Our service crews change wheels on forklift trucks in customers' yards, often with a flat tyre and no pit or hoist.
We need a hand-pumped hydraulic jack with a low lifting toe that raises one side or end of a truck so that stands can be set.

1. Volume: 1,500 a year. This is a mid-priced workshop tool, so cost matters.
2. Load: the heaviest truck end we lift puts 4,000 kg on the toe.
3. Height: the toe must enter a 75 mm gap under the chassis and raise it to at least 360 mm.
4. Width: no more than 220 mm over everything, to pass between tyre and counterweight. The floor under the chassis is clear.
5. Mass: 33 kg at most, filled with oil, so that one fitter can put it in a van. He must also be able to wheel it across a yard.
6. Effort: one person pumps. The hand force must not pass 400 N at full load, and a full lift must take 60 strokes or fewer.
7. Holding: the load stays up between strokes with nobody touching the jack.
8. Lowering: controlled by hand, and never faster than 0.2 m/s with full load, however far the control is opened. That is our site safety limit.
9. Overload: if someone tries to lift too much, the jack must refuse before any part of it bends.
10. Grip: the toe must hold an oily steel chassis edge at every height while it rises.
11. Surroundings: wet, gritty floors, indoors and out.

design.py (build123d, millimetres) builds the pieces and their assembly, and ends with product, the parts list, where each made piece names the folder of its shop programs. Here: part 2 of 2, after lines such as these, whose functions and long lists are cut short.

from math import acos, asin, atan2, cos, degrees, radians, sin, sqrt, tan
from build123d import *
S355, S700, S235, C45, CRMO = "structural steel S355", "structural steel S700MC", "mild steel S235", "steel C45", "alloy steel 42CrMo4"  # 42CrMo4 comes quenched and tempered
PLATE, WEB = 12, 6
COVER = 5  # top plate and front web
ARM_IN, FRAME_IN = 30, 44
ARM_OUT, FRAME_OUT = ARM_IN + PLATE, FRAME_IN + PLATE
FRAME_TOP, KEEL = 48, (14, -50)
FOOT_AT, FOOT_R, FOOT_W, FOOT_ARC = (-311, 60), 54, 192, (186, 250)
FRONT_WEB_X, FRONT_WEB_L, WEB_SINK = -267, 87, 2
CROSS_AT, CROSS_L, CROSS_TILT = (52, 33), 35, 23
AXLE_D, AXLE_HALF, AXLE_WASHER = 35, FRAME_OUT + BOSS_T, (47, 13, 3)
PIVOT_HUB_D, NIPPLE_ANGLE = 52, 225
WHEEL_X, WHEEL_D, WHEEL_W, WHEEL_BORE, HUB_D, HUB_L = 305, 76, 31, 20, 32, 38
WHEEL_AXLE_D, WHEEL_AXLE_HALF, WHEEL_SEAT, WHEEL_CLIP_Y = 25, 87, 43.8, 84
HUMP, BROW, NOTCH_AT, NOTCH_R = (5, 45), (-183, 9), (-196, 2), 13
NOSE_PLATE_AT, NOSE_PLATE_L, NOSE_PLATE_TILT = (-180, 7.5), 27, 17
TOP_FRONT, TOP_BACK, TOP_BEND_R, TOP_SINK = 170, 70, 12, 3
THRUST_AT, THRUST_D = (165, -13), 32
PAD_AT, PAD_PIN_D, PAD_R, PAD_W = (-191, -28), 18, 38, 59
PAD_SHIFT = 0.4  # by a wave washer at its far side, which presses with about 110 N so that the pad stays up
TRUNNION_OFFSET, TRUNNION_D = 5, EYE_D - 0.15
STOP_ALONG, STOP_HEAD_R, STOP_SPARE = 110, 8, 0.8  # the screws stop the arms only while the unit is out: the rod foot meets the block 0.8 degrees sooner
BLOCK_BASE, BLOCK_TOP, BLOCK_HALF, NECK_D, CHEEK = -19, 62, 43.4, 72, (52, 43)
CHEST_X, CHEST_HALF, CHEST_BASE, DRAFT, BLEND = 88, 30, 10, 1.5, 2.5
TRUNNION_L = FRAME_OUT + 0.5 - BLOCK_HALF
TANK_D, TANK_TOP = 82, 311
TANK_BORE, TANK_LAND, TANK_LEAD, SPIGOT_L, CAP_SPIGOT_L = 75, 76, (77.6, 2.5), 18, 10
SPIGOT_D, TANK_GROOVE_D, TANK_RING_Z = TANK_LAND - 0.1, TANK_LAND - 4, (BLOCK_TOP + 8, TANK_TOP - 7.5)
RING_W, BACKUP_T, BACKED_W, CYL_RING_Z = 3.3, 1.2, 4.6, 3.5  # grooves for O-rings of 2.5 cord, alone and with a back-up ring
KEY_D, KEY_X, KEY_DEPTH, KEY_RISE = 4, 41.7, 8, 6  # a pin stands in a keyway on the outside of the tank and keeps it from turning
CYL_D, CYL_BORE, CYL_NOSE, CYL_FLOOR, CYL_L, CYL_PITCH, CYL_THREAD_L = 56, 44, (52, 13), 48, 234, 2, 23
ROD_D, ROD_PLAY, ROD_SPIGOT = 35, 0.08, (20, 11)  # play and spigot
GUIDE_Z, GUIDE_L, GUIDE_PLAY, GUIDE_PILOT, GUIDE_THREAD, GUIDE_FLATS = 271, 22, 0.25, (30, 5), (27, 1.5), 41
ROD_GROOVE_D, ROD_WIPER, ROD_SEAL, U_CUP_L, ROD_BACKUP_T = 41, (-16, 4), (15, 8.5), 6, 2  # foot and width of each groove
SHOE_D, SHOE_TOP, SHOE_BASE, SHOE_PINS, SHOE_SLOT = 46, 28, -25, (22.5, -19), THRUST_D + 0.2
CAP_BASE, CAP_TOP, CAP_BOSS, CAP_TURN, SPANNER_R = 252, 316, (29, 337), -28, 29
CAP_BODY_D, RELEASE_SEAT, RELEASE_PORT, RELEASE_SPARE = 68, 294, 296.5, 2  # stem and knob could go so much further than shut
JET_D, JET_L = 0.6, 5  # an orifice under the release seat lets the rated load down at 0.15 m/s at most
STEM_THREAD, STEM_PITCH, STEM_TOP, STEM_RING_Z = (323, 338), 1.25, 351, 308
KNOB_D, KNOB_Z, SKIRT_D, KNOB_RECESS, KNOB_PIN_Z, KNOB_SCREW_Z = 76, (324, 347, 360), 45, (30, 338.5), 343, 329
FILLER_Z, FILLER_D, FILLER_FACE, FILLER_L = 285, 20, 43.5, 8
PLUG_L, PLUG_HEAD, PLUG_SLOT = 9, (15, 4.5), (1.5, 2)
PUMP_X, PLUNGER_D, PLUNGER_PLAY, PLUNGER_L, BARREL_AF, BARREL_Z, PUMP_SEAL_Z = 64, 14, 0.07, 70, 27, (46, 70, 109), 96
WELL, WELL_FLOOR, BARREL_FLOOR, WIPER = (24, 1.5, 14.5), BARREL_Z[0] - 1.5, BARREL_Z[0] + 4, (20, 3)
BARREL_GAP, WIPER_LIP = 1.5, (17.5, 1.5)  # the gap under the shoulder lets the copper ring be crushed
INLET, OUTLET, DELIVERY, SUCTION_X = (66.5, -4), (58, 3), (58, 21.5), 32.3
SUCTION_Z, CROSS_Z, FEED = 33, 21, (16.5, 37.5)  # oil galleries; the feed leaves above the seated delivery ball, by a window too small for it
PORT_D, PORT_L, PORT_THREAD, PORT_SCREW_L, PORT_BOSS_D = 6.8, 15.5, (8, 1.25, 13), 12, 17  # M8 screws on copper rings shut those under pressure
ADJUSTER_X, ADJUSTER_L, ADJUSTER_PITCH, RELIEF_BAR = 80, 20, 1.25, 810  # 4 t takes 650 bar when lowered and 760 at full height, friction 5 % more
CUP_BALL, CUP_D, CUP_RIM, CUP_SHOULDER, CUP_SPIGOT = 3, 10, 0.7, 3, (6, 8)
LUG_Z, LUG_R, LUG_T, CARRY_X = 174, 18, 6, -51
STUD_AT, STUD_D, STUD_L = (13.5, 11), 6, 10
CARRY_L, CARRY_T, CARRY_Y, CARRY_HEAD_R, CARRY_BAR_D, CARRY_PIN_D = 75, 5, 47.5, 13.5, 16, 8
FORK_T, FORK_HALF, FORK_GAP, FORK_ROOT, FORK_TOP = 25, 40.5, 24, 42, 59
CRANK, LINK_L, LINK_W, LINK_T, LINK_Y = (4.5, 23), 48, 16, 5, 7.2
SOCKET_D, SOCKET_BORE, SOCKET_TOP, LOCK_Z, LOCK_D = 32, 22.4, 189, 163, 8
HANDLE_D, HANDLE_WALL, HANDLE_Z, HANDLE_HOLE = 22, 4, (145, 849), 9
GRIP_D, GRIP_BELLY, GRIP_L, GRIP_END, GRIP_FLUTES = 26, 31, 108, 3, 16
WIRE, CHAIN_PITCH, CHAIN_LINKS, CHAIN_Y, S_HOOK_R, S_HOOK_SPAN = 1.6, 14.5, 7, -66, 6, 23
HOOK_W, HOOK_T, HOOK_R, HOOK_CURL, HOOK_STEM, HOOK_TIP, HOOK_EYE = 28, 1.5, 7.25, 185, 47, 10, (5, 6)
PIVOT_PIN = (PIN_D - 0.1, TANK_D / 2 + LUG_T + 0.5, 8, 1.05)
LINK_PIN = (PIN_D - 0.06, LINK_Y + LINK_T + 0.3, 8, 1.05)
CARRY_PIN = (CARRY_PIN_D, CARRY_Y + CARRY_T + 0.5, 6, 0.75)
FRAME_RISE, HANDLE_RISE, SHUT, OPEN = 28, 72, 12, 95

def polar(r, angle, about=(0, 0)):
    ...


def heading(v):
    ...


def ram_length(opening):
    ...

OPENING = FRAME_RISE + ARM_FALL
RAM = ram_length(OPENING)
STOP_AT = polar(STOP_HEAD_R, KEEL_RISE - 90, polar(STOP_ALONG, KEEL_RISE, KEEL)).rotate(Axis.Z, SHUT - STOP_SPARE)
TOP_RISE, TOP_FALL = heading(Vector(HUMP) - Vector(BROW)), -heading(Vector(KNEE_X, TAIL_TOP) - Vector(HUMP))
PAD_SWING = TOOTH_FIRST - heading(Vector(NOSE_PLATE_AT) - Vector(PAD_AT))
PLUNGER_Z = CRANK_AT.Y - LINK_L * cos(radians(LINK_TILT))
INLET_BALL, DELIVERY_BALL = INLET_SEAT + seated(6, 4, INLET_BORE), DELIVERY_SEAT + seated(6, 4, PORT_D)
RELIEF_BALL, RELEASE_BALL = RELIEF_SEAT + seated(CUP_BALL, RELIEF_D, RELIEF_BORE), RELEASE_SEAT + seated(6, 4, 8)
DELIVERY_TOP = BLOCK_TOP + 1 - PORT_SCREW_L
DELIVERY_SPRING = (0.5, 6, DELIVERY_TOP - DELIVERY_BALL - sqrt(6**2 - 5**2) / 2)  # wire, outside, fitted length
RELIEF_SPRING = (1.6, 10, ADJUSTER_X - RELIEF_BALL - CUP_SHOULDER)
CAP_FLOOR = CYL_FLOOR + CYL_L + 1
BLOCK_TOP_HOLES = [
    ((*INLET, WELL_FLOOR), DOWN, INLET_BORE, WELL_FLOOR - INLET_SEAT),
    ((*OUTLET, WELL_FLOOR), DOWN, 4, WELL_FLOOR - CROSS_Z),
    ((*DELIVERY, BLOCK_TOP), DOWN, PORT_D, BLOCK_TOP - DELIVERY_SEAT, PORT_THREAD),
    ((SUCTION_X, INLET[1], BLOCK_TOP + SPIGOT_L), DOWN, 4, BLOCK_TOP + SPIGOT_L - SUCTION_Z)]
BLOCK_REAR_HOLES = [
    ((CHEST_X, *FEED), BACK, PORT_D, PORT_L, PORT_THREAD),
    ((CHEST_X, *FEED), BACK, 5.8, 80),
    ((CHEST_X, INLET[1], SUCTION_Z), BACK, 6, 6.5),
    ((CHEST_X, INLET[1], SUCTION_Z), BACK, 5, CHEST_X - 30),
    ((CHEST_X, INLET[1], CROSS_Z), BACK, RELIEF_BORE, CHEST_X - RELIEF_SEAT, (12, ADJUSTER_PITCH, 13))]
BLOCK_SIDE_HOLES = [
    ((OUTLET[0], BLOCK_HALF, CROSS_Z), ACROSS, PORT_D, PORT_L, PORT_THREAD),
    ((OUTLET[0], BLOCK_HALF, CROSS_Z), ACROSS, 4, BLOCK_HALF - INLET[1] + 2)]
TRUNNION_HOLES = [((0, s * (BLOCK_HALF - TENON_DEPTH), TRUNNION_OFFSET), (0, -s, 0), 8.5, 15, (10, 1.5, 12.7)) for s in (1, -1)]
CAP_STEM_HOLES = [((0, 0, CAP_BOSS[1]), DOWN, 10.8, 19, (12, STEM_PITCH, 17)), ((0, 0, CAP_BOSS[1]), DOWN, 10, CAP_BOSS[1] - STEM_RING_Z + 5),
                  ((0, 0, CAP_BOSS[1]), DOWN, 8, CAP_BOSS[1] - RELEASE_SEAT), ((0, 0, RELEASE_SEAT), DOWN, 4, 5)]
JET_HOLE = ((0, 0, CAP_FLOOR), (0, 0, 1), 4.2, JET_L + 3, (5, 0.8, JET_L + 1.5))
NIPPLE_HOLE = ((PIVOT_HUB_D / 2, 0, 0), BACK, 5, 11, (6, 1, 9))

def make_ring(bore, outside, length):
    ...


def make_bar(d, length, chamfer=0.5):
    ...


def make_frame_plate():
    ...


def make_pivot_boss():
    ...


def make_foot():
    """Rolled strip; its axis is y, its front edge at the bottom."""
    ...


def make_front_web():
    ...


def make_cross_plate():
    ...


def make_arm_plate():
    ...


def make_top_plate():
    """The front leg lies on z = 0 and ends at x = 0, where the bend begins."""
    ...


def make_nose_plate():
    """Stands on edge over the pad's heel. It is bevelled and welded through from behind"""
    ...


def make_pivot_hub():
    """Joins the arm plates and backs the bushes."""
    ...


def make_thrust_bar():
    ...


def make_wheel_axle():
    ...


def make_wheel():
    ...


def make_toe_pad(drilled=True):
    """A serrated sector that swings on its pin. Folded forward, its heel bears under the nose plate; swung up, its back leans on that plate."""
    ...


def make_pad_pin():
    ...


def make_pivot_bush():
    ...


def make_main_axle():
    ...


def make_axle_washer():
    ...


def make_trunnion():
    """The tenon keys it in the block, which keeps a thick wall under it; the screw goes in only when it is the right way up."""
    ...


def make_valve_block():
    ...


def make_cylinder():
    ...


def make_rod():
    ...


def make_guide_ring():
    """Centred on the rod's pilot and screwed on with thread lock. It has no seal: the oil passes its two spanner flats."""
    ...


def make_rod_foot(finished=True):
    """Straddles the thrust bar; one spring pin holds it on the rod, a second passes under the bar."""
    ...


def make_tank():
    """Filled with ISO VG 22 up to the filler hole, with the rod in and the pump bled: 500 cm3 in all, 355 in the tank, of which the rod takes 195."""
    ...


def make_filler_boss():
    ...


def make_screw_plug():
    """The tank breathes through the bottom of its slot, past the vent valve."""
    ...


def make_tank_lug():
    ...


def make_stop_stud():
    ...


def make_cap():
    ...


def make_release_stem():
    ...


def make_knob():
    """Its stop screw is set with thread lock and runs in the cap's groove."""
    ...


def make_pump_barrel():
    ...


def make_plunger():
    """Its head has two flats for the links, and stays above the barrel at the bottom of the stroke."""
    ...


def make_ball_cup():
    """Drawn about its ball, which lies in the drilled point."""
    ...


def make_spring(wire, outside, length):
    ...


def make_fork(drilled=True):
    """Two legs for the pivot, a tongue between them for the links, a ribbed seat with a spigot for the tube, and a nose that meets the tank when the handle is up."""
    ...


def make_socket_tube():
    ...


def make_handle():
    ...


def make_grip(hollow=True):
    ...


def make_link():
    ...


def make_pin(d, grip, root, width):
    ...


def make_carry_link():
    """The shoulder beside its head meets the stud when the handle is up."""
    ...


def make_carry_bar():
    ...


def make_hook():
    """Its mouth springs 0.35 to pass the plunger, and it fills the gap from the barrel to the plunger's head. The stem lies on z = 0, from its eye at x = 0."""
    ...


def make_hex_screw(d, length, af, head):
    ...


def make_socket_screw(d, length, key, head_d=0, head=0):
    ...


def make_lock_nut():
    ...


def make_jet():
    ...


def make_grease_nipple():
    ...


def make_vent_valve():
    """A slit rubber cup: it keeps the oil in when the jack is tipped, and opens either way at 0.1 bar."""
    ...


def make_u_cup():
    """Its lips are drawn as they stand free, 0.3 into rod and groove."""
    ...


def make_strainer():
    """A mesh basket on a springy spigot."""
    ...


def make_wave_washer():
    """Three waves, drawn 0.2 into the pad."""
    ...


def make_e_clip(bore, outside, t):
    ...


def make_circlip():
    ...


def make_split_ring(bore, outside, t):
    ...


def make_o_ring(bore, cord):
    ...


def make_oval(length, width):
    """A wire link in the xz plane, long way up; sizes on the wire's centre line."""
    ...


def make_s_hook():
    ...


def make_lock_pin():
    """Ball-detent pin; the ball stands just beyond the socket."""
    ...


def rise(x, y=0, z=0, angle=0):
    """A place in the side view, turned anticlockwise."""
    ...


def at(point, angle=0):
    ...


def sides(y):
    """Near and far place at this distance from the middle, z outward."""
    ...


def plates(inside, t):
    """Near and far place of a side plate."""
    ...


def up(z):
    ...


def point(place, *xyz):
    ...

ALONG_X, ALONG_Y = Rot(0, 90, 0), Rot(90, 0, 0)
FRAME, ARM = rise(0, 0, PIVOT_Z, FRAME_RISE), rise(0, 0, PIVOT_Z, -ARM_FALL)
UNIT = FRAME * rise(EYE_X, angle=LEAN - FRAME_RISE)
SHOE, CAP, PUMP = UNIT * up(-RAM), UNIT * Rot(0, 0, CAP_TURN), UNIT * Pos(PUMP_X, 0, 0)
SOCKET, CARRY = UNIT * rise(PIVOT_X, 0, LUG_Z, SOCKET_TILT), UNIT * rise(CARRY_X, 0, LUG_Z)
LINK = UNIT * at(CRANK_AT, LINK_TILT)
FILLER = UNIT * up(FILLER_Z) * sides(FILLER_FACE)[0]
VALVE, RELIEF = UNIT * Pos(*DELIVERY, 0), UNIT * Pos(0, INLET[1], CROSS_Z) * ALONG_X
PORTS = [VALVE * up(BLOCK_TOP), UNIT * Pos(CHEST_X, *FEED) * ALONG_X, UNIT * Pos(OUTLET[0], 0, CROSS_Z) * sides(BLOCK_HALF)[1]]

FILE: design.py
AXLE, HUB = ARM * Pos(WHEEL_X, 0, 0), ARM * rise(0, angle=NIPPLE_ANGLE) * ALONG_Y
TOP_PLATE = ARM * at(HUMP, TOP_RISE) * Pos(-(TOP_BEND_R + COVER + TOP_SINK) * tan(radians(TOP_RISE + TOP_FALL) / 2), 0, -COVER - TOP_SINK)
SHACKLE = SOCKET * Pos(FORK_T / 2 - 1.4, 0, CRANK[1])
CHAIN = Pos(*point(SHACKLE, 3, CHAIN_Y, 0))
LINK_STEP = CHAIN_PITCH - 0.03
CHAIN_END = CHAIN * up(WIRE / 2 - CHAIN_LINKS * LINK_STEP)
TRUNNIONS = [UNIT * side * Rot(0, 0, turn) for side, turn in zip(sides(BLOCK_HALF), (90, -90))]

if __name__ == "__main__":
    frame_plate, arm_plate, pivot_boss, bush, wheel = make_frame_plate(), make_arm_plate(), make_pivot_boss(), make_pivot_bush(), make_wheel()
    trunnion, lug, stud, link, carry_link = make_trunnion(), make_tank_lug(), make_stop_stud(), make_link(), make_carry_link()
    link_pin, clip, chain_link = make_pin(*LINK_PIN), make_e_clip(8, 16, 1), make_oval(CHAIN_PITCH + WIRE, 6)
    cylinder_backup = make_split_ring(CYL_NOSE[0], CYL_NOSE[0] + 4, BACKUP_T)
    assembly = Compound(children=[
        *[FRAME * side * frame_plate for side in plates(FRAME_IN, PLATE)],  # Frame plate
        *[FRAME * side * pivot_boss for side in sides(FRAME_OUT)],  # Pivot boss
        FRAME * at(FOOT_AT, FOOT_ARC[0] + 90) * make_foot(),  # Foot-1
        FRAME * Pos(FRONT_WEB_X - FRONT_WEB_L, 0, FRAME_TOP - WEB_SINK - COVER) * make_front_web(),  # Front web-1
        FRAME * at(CROSS_AT, -CROSS_TILT) * make_cross_plate(),  # Cross plate-1
        FRAME * ALONG_Y * make_main_axle(),  # Main axle-1
        *[FRAME * side * make_axle_washer() for side in sides(AXLE_HALF)],  # Axle washer
        *[FRAME * side * make_ring(12.2, 21.1, 2.5) for side in sides(AXLE_HALF + AXLE_WASHER[2])],  # Axle spring washer
        *[FRAME * side * make_hex_screw(12, 25, 18, 7.5) for side in sides(AXLE_HALF + AXLE_WASHER[2] + 2.5)],  # Axle screw
        *[ARM * side * arm_plate for side in plates(ARM_IN, PLATE)],  # Arm plate
        TOP_PLATE * make_top_plate(),  # Top plate-1
        ARM * at(NOSE_PLATE_AT, NOSE_PLATE_TILT - 90) * make_nose_plate(),  # Nose plate-1
        HUB * make_pivot_hub(),  # Pivot hub-1
        HUB * Pos(PIVOT_HUB_D / 2, 0, 0) * ALONG_X * make_grease_nipple(),  # Grease nipple-1
        ARM * at(THRUST_AT) * ALONG_Y * make_thrust_bar(),  # Thrust bar-1
        AXLE * ALONG_Y * make_wheel_axle(),  # Wheel axle-1
        *[ARM * side * bush for side in sides(ARM_OUT)],  # Pivot bush
        ARM * at(PAD_AT) * Pos(0, -PAD_SHIFT, 0) * ALONG_Y * make_toe_pad(),  # Toe pad-1
        ARM * at(PAD_AT) * Pos(0, ARM_IN, 0) * ALONG_Y * make_wave_washer(),  # Pad washer-1
        ARM * at(PAD_AT) * ALONG_Y * make_pad_pin(),  # Pad pin-1
        *[ARM * at(STOP_AT) * side * make_socket_screw(10, 12, 8, 2 * STOP_HEAD_R, 10) for side in sides(ARM_OUT)],  # Stop screw
        *[AXLE * side * wheel for side in sides(WHEEL_SEAT + 0.3 + HUB_L / 2)],  # Wheel
        *[AXLE * side * make_ring(WHEEL_BORE, 28, 1.5) for side in sides(WHEEL_CLIP_Y - 1.5)],  # Wheel washer
        *[AXLE * Rot(0, -110, 0) * side * make_circlip() for side in sides(WHEEL_CLIP_Y + 0.05)],  # Circlip
        UNIT * make_valve_block(),  # Valve block-1
        *[place * trunnion for place in TRUNNIONS],  # Trunnion
        *[place * Pos(TRUNNION_OFFSET, 0, TRUNNION_L) * make_ring(10.5, 20, 2) for place in TRUNNIONS],  # Trunnion washer
        *[place * Pos(TRUNNION_OFFSET, 0, TRUNNION_L + 2) * make_ring(10.2, 18.1, 2.2) for place in TRUNNIONS],  # Trunnion spring washer
        *[place * Pos(TRUNNION_OFFSET, 0, TRUNNION_L + 4.2) * make_hex_screw(10, 35, 16, 6.4) for place in TRUNNIONS],  # Trunnion screw
        UNIT * up(ROD_SEAL[0] + ROD_BACKUP_T) * make_u_cup(),  # Rod seal-1
        UNIT * up(ROD_SEAL[0]) * make_split_ring(ROD_D, ROD_GROOVE_D, ROD_BACKUP_T),  # Rod back-up ring-1
        UNIT * up(ROD_WIPER[0]) * make_ring(ROD_D - 0.5, ROD_GROOVE_D + 0.2, ROD_WIPER[1]),  # Rod wiper-1
        UNIT * up(CYL_FLOOR) * make_cylinder(),  # Cylinder-1
        *[UNIT * up(z) * make_o_ring(51.5, 2.5) for z in (CYL_FLOOR + CYL_RING_Z + RING_W / 2, CAP_FLOOR - CYL_RING_Z - RING_W / 2)],  # Cylinder seal
        *[UNIT * up(z) * cylinder_backup for z in (CYL_FLOOR + CYL_RING_Z + BACKED_W - BACKUP_T, CAP_FLOOR - CYL_RING_Z - BACKED_W)],  # Cylinder back-up ring
        SHOE * up(SHOE_TOP) * make_rod(),  # Rod-1
        SHOE * up(SHOE_TOP + GUIDE_Z) * make_guide_ring(),  # Guide ring-1
        SHOE * make_rod_foot(),  # Rod foot-1

        *[SHOE * Pos(-22.5, 0, z) * ALONG_X * make_ring(3, 5, 45) for z in SHOE_PINS],  # Foot pin
        UNIT * up(BLOCK_TOP) * make_tank(),  # Tank-1
        UNIT * Pos(KEY_X, 0, BLOCK_TOP - KEY_DEPTH) * make_ring(2.4, KEY_D, KEY_DEPTH + KEY_RISE),  # Tank pin-1
        *[UNIT * up(z + RING_W / 2) * make_o_ring(71.5, 2.5) for z in TANK_RING_Z],  # Tank seal
        *[UNIT * up(LUG_Z) * side * lug for side in plates(TANK_D / 2, LUG_T)],  # Tank lug
        *[CARRY * at(STUD_AT) * side * stud for side in sides(TANK_D / 2)],  # Stop stud
        FILLER * make_filler_boss(),  # Filler boss-1
        FILLER * make_ring(10.2, 14, 1),  # Sealing ring-1
        FILLER * up(1) * Rot(0, 0, 45) * make_screw_plug(),  # Screw plug-1
        FILLER * up(1 - PLUG_L) * make_vent_valve(),  # Vent valve-1
        CAP * make_cap(),  # Cap-1
        CAP * up(CAP_FLOOR) * Rot(180, 0, 0) * make_jet(),  # Orifice screw-1
        CAP * up(RELEASE_BALL) * Sphere(3),  # Release ball-1
        CAP * make_release_stem(),  # Release stem-1
        CAP * up(STEM_RING_Z + 1) * make_o_ring(7.5, 1.5),  # Stem seal-1
        CAP * make_knob(),  # Knob-1
        CAP * Pos(-21.5, 0, KNOB_PIN_Z) * ALONG_X * make_ring(2.4, 4, 45),  # Knob pin-1
        CAP * Pos(24.5, 0, KNOB_SCREW_Z) * ALONG_X * make_socket_screw(5, 12, 2.5),  # Knob stop screw-1
        UNIT * Pos(SUCTION_X, INLET[1], BLOCK_TOP + SPIGOT_L) * make_strainer(),  # Strainer-1
        UNIT * Pos(*INLET, INLET_BALL) * Sphere(3),  # Inlet ball-1
        VALVE * up(DELIVERY_BALL) * Sphere(3),  # Delivery ball-1
        VALVE * up(DELIVERY_TOP - DELIVERY_SPRING[2]) * make_spring(*DELIVERY_SPRING),  # Delivery spring-1
        RELIEF * up(RELIEF_BALL) * Sphere(CUP_BALL / 2),  # Overload ball-1
        RELIEF * up(RELIEF_BALL) * make_ball_cup(),  # Ball cup-1
        RELIEF * up(ADJUSTER_X - RELIEF_SPRING[2]) * make_spring(*RELIEF_SPRING),  # Overload spring-1
        RELIEF * up(ADJUSTER_X + ADJUSTER_L) * make_socket_screw(12, ADJUSTER_L, 6),  # Overload adjuster-1
        RELIEF * up(CHEST_X) * make_lock_nut(),  # Overload lock nut-1
        UNIT * Pos(CHEST_X - 3.25, INLET[1], SUCTION_Z) * ALONG_X * make_bar(6.08, 6.5, 0.3),  # Suction plug-1
        *[place * make_ring(8.2, 11.4, 1) for place in PORTS],  # Port ring
        *[place * up(1) * make_socket_screw(PORT_THREAD[0], PORT_SCREW_L, 6, 13, 8) for place in PORTS],  # Port screw
        PUMP * up(WELL_FLOOR) * make_ring(18.2, 22, 1.5),  # Barrel ring-1
        PUMP * make_pump_barrel(),  # Pump barrel-1
        PUMP * up(PUMP_SEAL_Z + RING_W / 2) * make_o_ring(13.5, 2.5),  # Plunger seal-1
        PUMP * up(PUMP_SEAL_Z + BACKED_W - BACKUP_T) * make_split_ring(PLUNGER_D, PLUNGER_D + 4, BACKUP_T),  # Plunger back-up ring-1
        PUMP * up(BARREL_Z[2] - WIPER_LIP[1] - WIPER[1]) * make_ring(PLUNGER_D - 0.4, WIPER[0] + 0.2, WIPER[1]),  # Wiper-1
        PUMP * up(PLUNGER_Z) * make_plunger(),  # Plunger-1
        *[LINK * up(-LINK_L / 2) * side * link for side in plates(LINK_Y, LINK_T)],  # Link
        *[LINK * up(z) * ALONG_Y * link_pin for z in (0, -LINK_L)],  # Link pin
        *[LINK * up(z) * side * clip for z in (0, -LINK_L) for side in sides(LINK_PIN[1])],  # Link clip
        SOCKET * make_fork(),  # Fork-1
        SOCKET * make_socket_tube(),  # Socket tube-1
        SOCKET * ALONG_Y * make_pin(*PIVOT_PIN),  # Pivot pin-1
        *[SOCKET * side * clip for side in sides(PIVOT_PIN[1])],  # Pivot clip
        SOCKET * make_handle(),  # Handle-1
        SOCKET * up(HANDLE_Z[1] + GRIP_END - GRIP_L) * make_grip(),  # Grip-1
        SOCKET * rise(-SOCKET_D / 2, 0, LOCK_Z, 90) * make_lock_pin(),  # Lock pin-1
        SOCKET * Pos(-SOCKET_D / 2 - 3.5, 0, LOCK_Z - 12.5) * ALONG_X * Torus(13, WIRE / 2),  # Pull ring-1
        *[CARRY * side * carry_link for side in plates(CARRY_Y, CARRY_T)],  # Carry link
        CARRY * up(-CARRY_L) * ALONG_Y * make_carry_bar(),  # Carry bar-1
        CARRY * ALONG_Y * make_pin(*CARRY_PIN),  # Carry pin-1
        *[CARRY * side * make_e_clip(6, 12, 0.7) for side in sides(CARRY_PIN[1])],  # Carry clip
        SHACKLE * Pos(0, -45, 0) * ALONG_Y * make_oval(50, 6),  # End link-1
        *[CHAIN * up(WIRE / 2 - (k + 0.5) * LINK_STEP) * Rot(0, 0, k * 720 / CHAIN_LINKS) * chain_link for k in range(CHAIN_LINKS)],  # Chain link
        CHAIN_END * up(WIRE / 2 - S_HOOK_R - S_HOOK_SPAN / 2 + 0.03) * make_s_hook(),  # S-hook-1
        CHAIN_END * Pos(-HOOK_T / 2, 0, WIRE - 2 * S_HOOK_R - S_HOOK_SPAN - HOOK_EYE[0] / 2 + 0.3) * ALONG_X * make_hook(),  # Hook-1
    ])

    BLUE, ZINC, YELLOW = "#0a6bbd paint", "zinc steel", "#c9b877 zinc steel"
    made = {
        ("cast steel", BLUE): ["Fork"], (CRMO, BLUE): ["Cap", "Handle"], (C45, BLUE): ["Pump barrel", "Rod foot", "Screw plug"],
        (S700, BLUE): ["Frame plate", "Arm plate"],
        (S355, BLUE): ["Pivot boss", "Foot", "Front web", "Cross plate", "Top plate", "Nose plate", "Pivot hub", "Thrust bar", "Wheel axle",
                       "Tank", "Tank lug", "Stop stud", "Filler boss", "Socket tube", "Carry link", "Carry bar"],
        ("ductile iron", BLUE): ["Valve block"],
        ("cast iron", "black paint"): ["Wheel"],
        (CRMO, "blackened steel"): ["Toe pad"], (CRMO, "steel"): ["Cylinder"], (CRMO, "chrome"): ["Rod", "Plunger"],
        (CRMO, ZINC): ["Main axle", "Pad pin"], (CRMO, YELLOW): ["Pivot pin", "Link pin"], (C45, YELLOW): ["Trunnion", "Carry pin"],
        (C45, ZINC): ["Release stem"], (C45, "steel"): ["Ball cup"], (S355, ZINC): ["Link", "Axle washer"], (S235, YELLOW): ["Hook"],
        ("phosphor bronze", "bronze"): ["Pivot bush", "Guide ring"], ("aluminium 6061-T6", "aluminium"): ["Knob"],
        ("spring steel", "steel"): ["Delivery spring", "Overload spring"],
        ("TPE", "black plastic"): ["Grip"]}
    pieces = {name: {"folder": name.lower().replace(" ", "_"), "material": material, "finish": finish} for (material, finish), names in made.items() for name in names}

    def bought(name, material="steel", finish=ZINC, **more):
        return {"bought": name, "material": material, "finish": finish, **more}

    def thread(male, d, pitch, z0, z1, x=0):
        return {"male": male, "d": d, "pitch": pitch, "from": [x, 0, z0], "to": [x, 0, z1]}

    # Screws are class 8.8 or better, O-rings 90 Shore A. The cylinder's threads and the trunnion, stop and orifice screws take thread lock; the pivots are greased.
    pieces |= {
        "Axle screw": {"bought": "ISO4017 M12x25", "finish": YELLOW}, "Trunnion screw": {"bought": "ISO4017 M10x35", "finish": YELLOW},
        "Stop screw": {"bought": "ISO4762 M10x12", "finish": ZINC}, "Trunnion washer": {"bought": "ISO7089 M10", "finish": YELLOW},
        "Knob stop screw": {"bought": "ISO4026 M5x12", "finish": YELLOW},
        "Overload adjuster": bought("set screw DIN 913 M12 x 1.25 x 20", finish="blackened steel", threads=[thread(True, 12, ADJUSTER_PITCH, 0, -ADJUSTER_L)]),
        "Overload lock nut": bought("sealing lock nut M12 x 1.25 with polyamide ring", threads=[thread(False, 12, ADJUSTER_PITCH, 0, 8)]),
        "Orifice screw": bought("orifice set screw M5 x 5, jet 0.6", finish="blackened steel", threads=[thread(True, 5, 0.8, 0, -JET_L)]),
        "Grease nipple": bought("grease nipple DIN 71412 A M6 x 1", threads=[thread(True, 6, 1, 0, -5.5)]),
        "Link clip": {"bought": "DIN6799 8"}, "Pivot clip": {"bought": "DIN6799 8"}, "Carry clip": {"bought": "DIN6799 6"},
        "Inlet ball": {"bought": "BALL 6"}, "Release ball": {"bought": "BALL 6"}, "Delivery ball": {"bought": "BALL 6"}, "Overload ball": {"bought": "BALL 3"},
        **{name: {"bought": f"ORING {size}", "material": "rubber NBR"} for name, size in
           {"Cylinder seal": "51.5x2.5", "Tank seal": "71.5x2.5", "Stem seal": "7.5x1.5"}.items()},
        "Plunger seal": {"bought": "ORING 13.5x2.5", "material": "TPU"}, "Rod seal": bought("polyurethane U-cup rod seal 35 x 41 x 6", "TPU", "blue plastic"),
        "Rod wiper": bought("wiper ring 35 x 41 x 4", "rubber NBR", "black rubber"), "Vent valve": bought("two-way slit vent valve 5 x 4", "rubber NBR", "black rubber"),
        "Axle spring washer": bought("spring lock washer DIN 127 B12", finish=YELLOW), "Trunnion spring washer": bought("spring lock washer DIN 127 B10", finish=YELLOW),
        "Wheel washer": bought("shim washer DIN 988 20 x 28 x 1.5"), "Circlip": bought("circlip DIN 471 20 x 1.2", "spring steel", "blackened steel", flexible=True),
        "Pad washer": bought("wave spring washer 19 x 30 x 0.3, free height 1.9", "spring steel", "blackened steel", flexible=True),
        "Foot pin": bought("spring pin ISO 8752 5 x 45", "spring steel", "blackened steel"), "Knob pin": bought("spring pin ISO 8752 4 x 45", "spring steel"),
        "Rod back-up ring": bought("split back-up ring 35 x 41 x 2", "acetal (POM)", "white plastic", flexible=True),
        "Plunger back-up ring": bought("split back-up ring 14 x 18 x 1.2", "acetal (POM)", "white plastic", flexible=True),
        "Cylinder back-up ring": bought("split back-up ring 52 x 56 x 1.2", "PTFE", "white plastic", flexible=True),
        "Wiper": bought("wiper ring 14 x 20 x 3", "rubber NBR", "black rubber"), "Strainer": bought("push-in mesh strainer 6 x 12, spigot 4 x 8", "brass", "brass"),
        "Sealing ring": bought("sealing washer DIN 7603 A 10 x 14 x 1", "copper", "copper"), "Barrel ring": bought("sealing washer DIN 7603 A 18 x 22 x 1.5", "copper", "copper"),
        "Port ring": bought("sealing washer DIN 7603 A 8 x 11.5 x 1", "copper", "copper"), "Port screw": {"bought": "ISO4762 M8x12", "finish": ZINC},
        "Suction plug": bought("expander sealing plug 6 x 6.5"), "Tank pin": bought("spring pin ISO 8752 4 x 14", "spring steel", "blackened steel"),
        "Lock pin": bought("ball detent pin 8 x 46", finish=YELLOW), "Pull ring": bought("split key ring 28", finish=YELLOW),
        "End link": bought("long chain link 1.6 x 50"), "Chain link": bought("link of chain 1.6 x 14.5"), "S-hook": bought("S-hook 1.6 x 37")}

    def tapped(*holes):
        return [{"male": False, "d": tap[0], "pitch": tap[1], "from": mouth, "to": Vector(mouth) + Vector(way) * tap[2]} for mouth, way, _, _, *taps in holes for tap in taps]

    for name, threads in {
        "Valve block": [thread(False, CYL_D, CYL_PITCH, CYL_FLOOR + 16, BLOCK_TOP + SPIGOT_L), thread(False, *WELL[:2], BLOCK_TOP - WELL[2], BLOCK_TOP, PUMP_X),
                        *tapped(*BLOCK_TOP_HOLES, *BLOCK_REAR_HOLES, *BLOCK_SIDE_HOLES, *TRUNNION_HOLES)],
        "Cylinder": [thread(True, CYL_D, CYL_PITCH, z, z + CYL_THREAD_L) for z in (CYL_NOSE[1], CYL_L - CYL_NOSE[1] - CYL_THREAD_L)],
        "Cap": [thread(False, CYL_D, CYL_PITCH, CAP_BASE, CAP_FLOOR - 16), *tapped(*CAP_STEM_HOLES, JET_HOLE)], "Pivot hub": tapped(NIPPLE_HOLE),
        "Release stem": [thread(True, 12, STEM_PITCH, *STEM_THREAD)], "Pump barrel": [thread(True, *WELL[:2], BARREL_FLOOR, BLOCK_TOP - 2.5)],
        "Screw plug": [thread(True, 10, 1, -PLUG_L, -2)], "Filler boss": [thread(False, 10, 1, -FILLER_L, 0)],
        "Rod": [thread(True, *GUIDE_THREAD, GUIDE_Z + GUIDE_PILOT[1] + 3, GUIDE_Z + GUIDE_L)], "Guide ring": [thread(False, *GUIDE_THREAD, GUIDE_PILOT[1] + 0.5, GUIDE_L)]}.items():
        pieces[name]["threads"] = threads

    def scissor(lift):
        """The frame rocks on its foot so that the wheels stay on the floor."""
        wheel = polar(WHEEL_X, -OPENING - lift) - Vector(FOOT_AT)
        return {"lift": lift, "rock": FRAME_RISE + heading(wheel) + degrees(asin((FOOT_R - WHEEL_D / 2) / wheel.length))}

    def copies(*names):
        """'Link*2' stands for Link-1 and Link-2."""
        return [f"{name}-{k + 1}" for name, _, count in (n.partition("*") for n in names) for k in range(int(count or 1))]

    def way(place, *xyz):
        return list((Vector(point(place, *xyz)) - Vector(point(place))))

    def put(names, direction=None, travel=60, **more):
        return {"put": names.split(", "), **({"from": list(direction), "travel": travel} if direction else {}), **more}

    def pair(name, travel=40, first=1):
        return [put(f"{name}-{first}", NEAR, travel), put(f"{name}-{first + 1}", FAR, travel)]

    def group(name, *steps):
        return {"group": name, "steps": list(steps)}

    def joint(name, kind, on, moves, place, axis, span=None, **more):
        return {"name": name, "type": kind, "on": on, "moves": moves, "at": point(place), "axis": list(axis), **({"range": span} if span else {}), **more}

    RATED = 39200
    NEAR, FAR, Y = (0, -1, 0), (0, 1, 0), (0, 1, 0)
    TOP, UNDER, REAR, FRONT = way(UNIT, 0, 0, 1), way(UNIT, 0, 0, -1), way(UNIT, 1, 0, 0), way(UNIT, -1, 0, 0)
    LIFT, STROKE = [SHUT - OPENING, OPEN - OPENING], [ram_length(SHUT) - RAM, ram_length(OPEN) - RAM]
    PUMPING, CARRY_SWING = [0, 74.5], [-1.5, 131]
    chain = copies("End link", f"Chain link*{CHAIN_LINKS}", "S-hook", "Hook")

    product = {
        "name": "Hydraulic forklift jack, 4 t", "yearly": 1500, "pieces": pieces,
        "bodies": {
            "frame": copies("Frame plate*2"),
            "arm": copies("Arm plate*2", "Top plate", "Nose plate", "Pivot hub", "Grease nipple", "Thrust bar", "Wheel axle", "Pivot bush*2", "Pad pin", "Pad washer", "Stop screw*2", "Wheel washer*2", "Circlip*2"),
            "pad": ["Toe pad-1"], "near wheel": ["Wheel-1"], "far wheel": ["Wheel-2"],
            "unit": copies("Valve block", "Trunnion*2", "Trunnion washer*2", "Trunnion spring washer*2", "Trunnion screw*2", "Rod seal", "Rod back-up ring", "Rod wiper", "Cylinder",
                           "Cylinder seal*2", "Cylinder back-up ring*2", "Tank", "Tank pin", "Tank seal*2", "Tank lug*2", "Stop stud*2", "Filler boss", "Sealing ring", "Screw plug", "Cap", "Strainer",
                           "Delivery spring", "Overload spring", "Overload adjuster", "Overload lock nut", "Vent valve", "Orifice screw",
                           "Suction plug", "Port ring*3", "Port screw*3", "Barrel ring", "Pump barrel", "Plunger seal", "Plunger back-up ring", "Wiper",
                           "Pivot pin", "Pivot clip*2", "Carry pin", "Carry clip*2"),
            "rod": copies("Rod", "Guide ring", "Rod foot", "Foot pin*2"),
            "knob": copies("Knob", "Release stem", "Stem seal", "Knob pin", "Knob stop screw"),
            "inlet": ["Inlet ball-1"], "delivery": ["Delivery ball-1"], "overload": copies("Overload ball", "Ball cup"), "release ball": ["Release ball-1"],
            "plunger": ["Plunger-1"], "links": copies("Link*2", "Link pin*2", "Link clip*4"),
            "handle": copies("Fork", "Socket tube", "Handle", "Grip", "Lock pin", "Pull ring", "End link"),
            "carry handle": copies("Carry link*2", "Carry bar"), "chain": chain[1:]},

        "joins": [  # MIG fillets, 6 round the thrust bar and 4 elsewhere, kept off the sides where wheels and pad run; 30 long above and below each lug
            *[[plate, other, "weld"] for plate in copies("Frame plate*2") for other in copies("Foot", "Front web", "Cross plate")],
            *[[plate, other, "weld"] for plate in copies("Arm plate*2") for other in copies("Top plate", "Nose plate", "Pivot hub", "Thrust bar", "Wheel axle")],
            *[[f"{a}-{k}", b.format(k), kind] for k in (1, 2) for a, b, kind in [
                ("Pivot boss", "Frame plate-{}", "weld"), ("Tank lug", "Tank-1", "weld"), ("Stop stud", "Tank lug-{}", "weld"), ("Carry link", "Carry bar-1", "weld"),
                ("Pivot bush", "Arm plate-{}", "press"), ("Pivot bush", "Pivot hub-1", "press"), ("Arm plate", "Pad pin-1", "press"), ("Foot pin", "Rod foot-1", "press"), ("Circlip", "Wheel axle-1", "snap")]],
            ["Filler boss-1", "Tank-1", "weld"], ["Socket tube-1", "Fork-1", "weld"],
            ["Tank pin-1", "Valve block-1", "press"], ["Strainer-1", "Valve block-1", "press"], ["Rod wiper-1", "Valve block-1", "press"], ["Vent valve-1", "Screw plug-1", "press"],
            ["Suction plug-1", "Valve block-1", "press"],  # it slides in and is swelled by driving its ball home
            ["Wiper-1", "Pump barrel-1", "press"], ["Knob pin-1", "Knob-1", "press"], ["Grip-1", "Handle-1", "press"], ["Lock pin-1", "Socket tube-1", "snap"],
            ["Pull ring-1", "Lock pin-1", "linked"], ["End link-1", "Fork-1", "linked"], *[[a, b, "linked"] for a, b in zip(chain[1:], chain[2:])]],
        "joints": [
            joint("lift", "hinge", "frame", "arm", ARM, Y, LIFT, holds_by="load"),
            joint("swivel", "hinge", "frame", "unit", UNIT, Y),
            joint("ram", "slide", "unit", "rod", UNIT, UNDER, STROKE, holds_by="load"),
            joint("pad", "hinge", "arm", "pad", ARM * at(PAD_AT), Y, [0, PAD_SWING], holds_by=["Pad washer-1", "Toe pad-1"]),
            joint("near wheel", "hinge", "arm", "near wheel", AXLE, Y), joint("far wheel", "hinge", "arm", "far wheel", AXLE, Y),
            joint("pump", "hinge", "unit", "handle", SOCKET, Y, PUMPING, holds_by="hand", after={"chain": -70}),  # the chain swings aside by its own weight
            joint("links", "hinge", "handle", "links", LINK, Y),
            joint("plunger", "slide", "unit", "plunger", PUMP, TOP),
            joint("release", "screw", "unit", "knob", UNIT, TOP, [0, 720], pitch=STEM_PITCH, holds_by=["Stem seal-1", "Cap-1"]),
            joint("release ball", "slide", "unit", "release ball", UNIT * up(RELEASE_BALL), TOP, [0, 2 * STEM_PITCH], holds_by="load", after={"release": 720}),
            joint("inlet", "slide", "unit", "inlet", UNIT * Pos(*INLET, INLET_BALL), TOP, [0, BARREL_Z[0] - INLET_BALL - 3], holds_by="load"),
            joint("delivery", "slide", "unit", "delivery", VALVE * up(DELIVERY_BALL), TOP, [0, 4], holds_by="load"),
            joint("overload", "slide", "unit", "overload", RELIEF * up(RELIEF_BALL), REAR, [0, 0.2], holds_by="load"),
            joint("carry", "hinge", "unit", "carry handle", CARRY, Y, CARRY_SWING, holds_by="hand"),
            joint("chain", "hinge", "handle", "chain", CHAIN, Y, slack=True)],  # each link and ring is free, and the hook reaches round the plunger for transport
        "loops": [{"between": ["rod", "arm"], "at": point(SHOE), "axis": Y}, {"between": ["links", "plunger"], "at": point(PUMP, 0, 0, PLUNGER_Z), "axis": Y}],
        "stops": [{"joint": name, "at": end, "between": between} for name, end, between in [
            ("lift", LIFT[0], ["Rod foot-1", "Valve block-1"]), ("lift", LIFT[1], ["Guide ring-1", "Valve block-1"]),
            ("pad", 0, ["Toe pad-1", "Nose plate-1"]), ("pad", PAD_SWING, ["Toe pad-1", "Nose plate-1"]),
            ("pump", PUMPING[0], ["Fork-1", "Tank-1"]), ("pump", PUMPING[1], ["Plunger-1", "Pump barrel-1"]),
            ("release", 0, ["Release stem-1", "Release ball-1"]), ("release", 720, ["Knob stop screw-1", "Cap-1"]),
            ("carry", CARRY_SWING[0], ["Carry bar-1", "Tank-1"]), ("carry", CARRY_SWING[1], ["Carry link-1", "Stop stud-1"])]],
        "springs": [{"copy": "Delivery spring-1", "from": ["unit", point(VALVE, 0, 0, DELIVERY_TOP)], "to": ["delivery", point(VALVE, 0, 0, DELIVERY_TOP - DELIVERY_SPRING[2])]},
                    {"copy": "Overload spring-1", "from": ["unit", point(RELIEF, 0, 0, ADJUSTER_X)], "to": ["overload", point(RELIEF, 0, 0, ADJUSTER_X - RELIEF_SPRING[2])]}],
        "rocks": {"axis": Y, "centre": point(FRAME * at(FOOT_AT)), "range": [-22, 18]},
        "rolls": {"along": [1, 0, 0], "wheels": [["near wheel", "Wheel-1"], ["far wheel", "Wheel-2"]]},
        "order": [
            put("Foot-1"), put("Frame plate-1", NEAR), put("Front web-1", FAR), put("Cross plate-1", FAR), put("Frame plate-2", FAR), *pair("Pivot boss"),
            group("tank", put("Tank-1"), put("Filler boss-1", NEAR), *pair("Tank lug"), *pair("Stop stud")),
            group("socket", put("Fork-1"), put("Socket tube-1", way(SOCKET, 0, 0, 1))),
            group("carry handle", put("Carry bar-1"), *pair("Carry link")),
            group("rod", put("Rod-1"), put("Guide ring-1", TOP, 30)),
            group("barrel", put("Pump barrel-1"), put("Plunger back-up ring-1", TOP, 20), put("Plunger seal-1", TOP, 20), put("Wiper-1", TOP, 20)),
            group("cap", put("Cap-1"), put("Orifice screw-1", UNDER), put("Cylinder seal-2", UNDER), put("Cylinder back-up ring-2", UNDER), put("Tank seal-2", UNDER)),
            group("plug", put("Screw plug-1"), put("Vent valve-1", FAR, 10)),
            group("stem", put("Release stem-1"), put("Stem seal-1", UNDER, 20)),
            group("unit", put("Valve block-1"), put("Suction plug-1", REAR, 20), put("Port ring-2", REAR), put("Port screw-2", REAR),
                  put("Tank pin-1", TOP), put("Port ring-3", FAR), put("Port screw-3", FAR),
                  put("Rod wiper-1", UNDER, 20), put("Rod back-up ring-1", TOP, 70), put("Rod seal-1", TOP, 70), put("Cylinder seal-1", TOP),
                  put("Cylinder back-up ring-1", TOP), put("Tank seal-1", TOP),
                  *[put(name, REAR, 40) for name in ("Overload ball-1", "Ball cup-1", "Overload spring-1", "Overload adjuster-1", "Overload lock nut-1")],
                  *[put(name, TOP) for name in ("Strainer-1", "Delivery ball-1", "Delivery spring-1", "Port ring-1", "Port screw-1", "Inlet ball-1", "Barrel ring-1", "@barrel", "Plunger-1")],
                  put("@rod", TOP, 230), put("Cylinder-1", TOP, 160), put("@tank", TOP, 240), put("@cap", TOP), put("Release ball-1", TOP), put("@stem", TOP), put("Knob-1", TOP),
                  put("Knob pin-1", way(CAP, 1, 0, 0)), put("Knob stop screw-1", way(CAP, 1, 0, 0), 20), put("Sealing ring-1", NEAR), put("@plug", NEAR),
                  put("Rod foot-1", UNDER), put("Foot pin-1", REAR)),
            # The rod foot is pinned round the thrust bar before the arm goes into the frame, while an anvil can back it.
            group("arm", put("Wheel axle-1"), put("Arm plate-1", NEAR), put("Thrust bar-1", FAR), put("Pivot hub-1", FAR), put("Nose plate-1", FAR), put("Top plate-1", FAR), put("Arm plate-2", FAR),
                  *pair("Pivot bush"), put("Grease nipple-1", way(HUB, 1, 0, 0), 30), put("Toe pad-1", way(ARM, -0.8, 0, -0.6), 70), put("Pad washer-1", way(ARM, -1, 0, 0), 70), put("Pad pin-1", NEAR, 90),
                  *pair("Stop screw"), *pair("Wheel", 50), *pair("Wheel washer"), *pair("Circlip"), put("@unit", TOP, 300), put("Foot pin-2", REAR, 50)),
            put("@arm", way(ARM, 1, 0, 0), 400), put("Main axle-1", NEAR, 130), *pair("Axle washer"), *pair("Axle spring washer"), *pair("Axle screw"),
            *pair("Trunnion"), *pair("Trunnion washer"), *pair("Trunnion spring washer"), *pair("Trunnion screw"),
            group("lever", put("@socket"), *[put(link, way(LINK, 0, 0, -1)) for link in copies("Link*2")], put("Link pin-1", NEAR), put("Link clip-1, Link clip-2", FRONT, 30),
                  put("Handle-1", way(SOCKET, 0, 0, 1), 140), put("Grip-1", way(SOCKET, 0, 0, 1), 120), put("Lock pin-1", way(SOCKET, -1, 0, 0), 48), put("Pull ring-1", in_place="opened")),
            put("@lever", REAR), put("Pivot pin-1", NEAR, 110), put("Pivot clip-1, Pivot clip-2", way(SOCKET, -1, 0, 0), 20),
            put("Link pin-2", NEAR, 40), put("Link clip-3, Link clip-4", way(LINK, -1, 0, 0), 15),
            put("@carry handle", FRONT), put("Carry pin-1", NEAR, 120), put("Carry clip-1, Carry clip-2", FRONT, 20),
            group("chain", put("Hook-1"), *[put(name, in_place="opened") for name in chain[-2:0:-1]]), put("@chain", NEAR), put("End link-1", in_place="opened")],
        "show": [{"move": {"pad": PAD_SWING}, "seconds": 0.5},
                 *[{"move": move, "seconds": 0.6} for lift in (15, 30, 45) for move in ({"pump": 70, "chain": -70, **scissor(lift)}, {"pump": 0, "chain": 0})],
                 {"move": {"release": 360, "release ball": 1}, "seconds": 0.5}, {"move": scissor(0), "seconds": 1}, {"move": scissor(-36), "seconds": 1}],
        "carries": [{"on": ["Toe pad-1"], "newtons": RATED}],
        "spec": {"grams": 33000,
                 "work": [{"drive": "pump", "by": "arm", "out": "plunger", "travel": 26, "newtons": 11900}],
                 "loads": [{"in": name, "bar": RELIEF_BAR} for name in copies("Cylinder", "Pump barrel", "Valve block", "Cap")],
                 "flows": [{"of": "hydraulic oil", "bar": RELIEF_BAR, "in": point(CAP, 0, 0, CAP_FLOOR + 1), "out": point(CAP, 0, CAP_BODY_D / 2 - 3, RELEASE_PORT), "bore": 0.5,
                            "open": {"release": 720, "release ball": 2.4}, "shut": {"release": 0, "release ball": 0}},
                           {"of": "hydraulic oil", "bar": 1, "in": point(UNIT, SUCTION_X, INLET[1], BLOCK_TOP), "out": point(PUMP, 0, 0, BARREL_FLOOR - 1), "bore": 1, "open": {"inlet": 1.5}, "shut": {"inlet": 0}},
                           {"of": "hydraulic oil", "bar": RELIEF_BAR, "in": point(PUMP, 0, 0, BARREL_FLOOR - 1), "out": point(UNIT, ROD_D / 2 + 2, *FEED), "bore": 1, "open": {"delivery": 4}, "shut": {"delivery": 0}}]}}
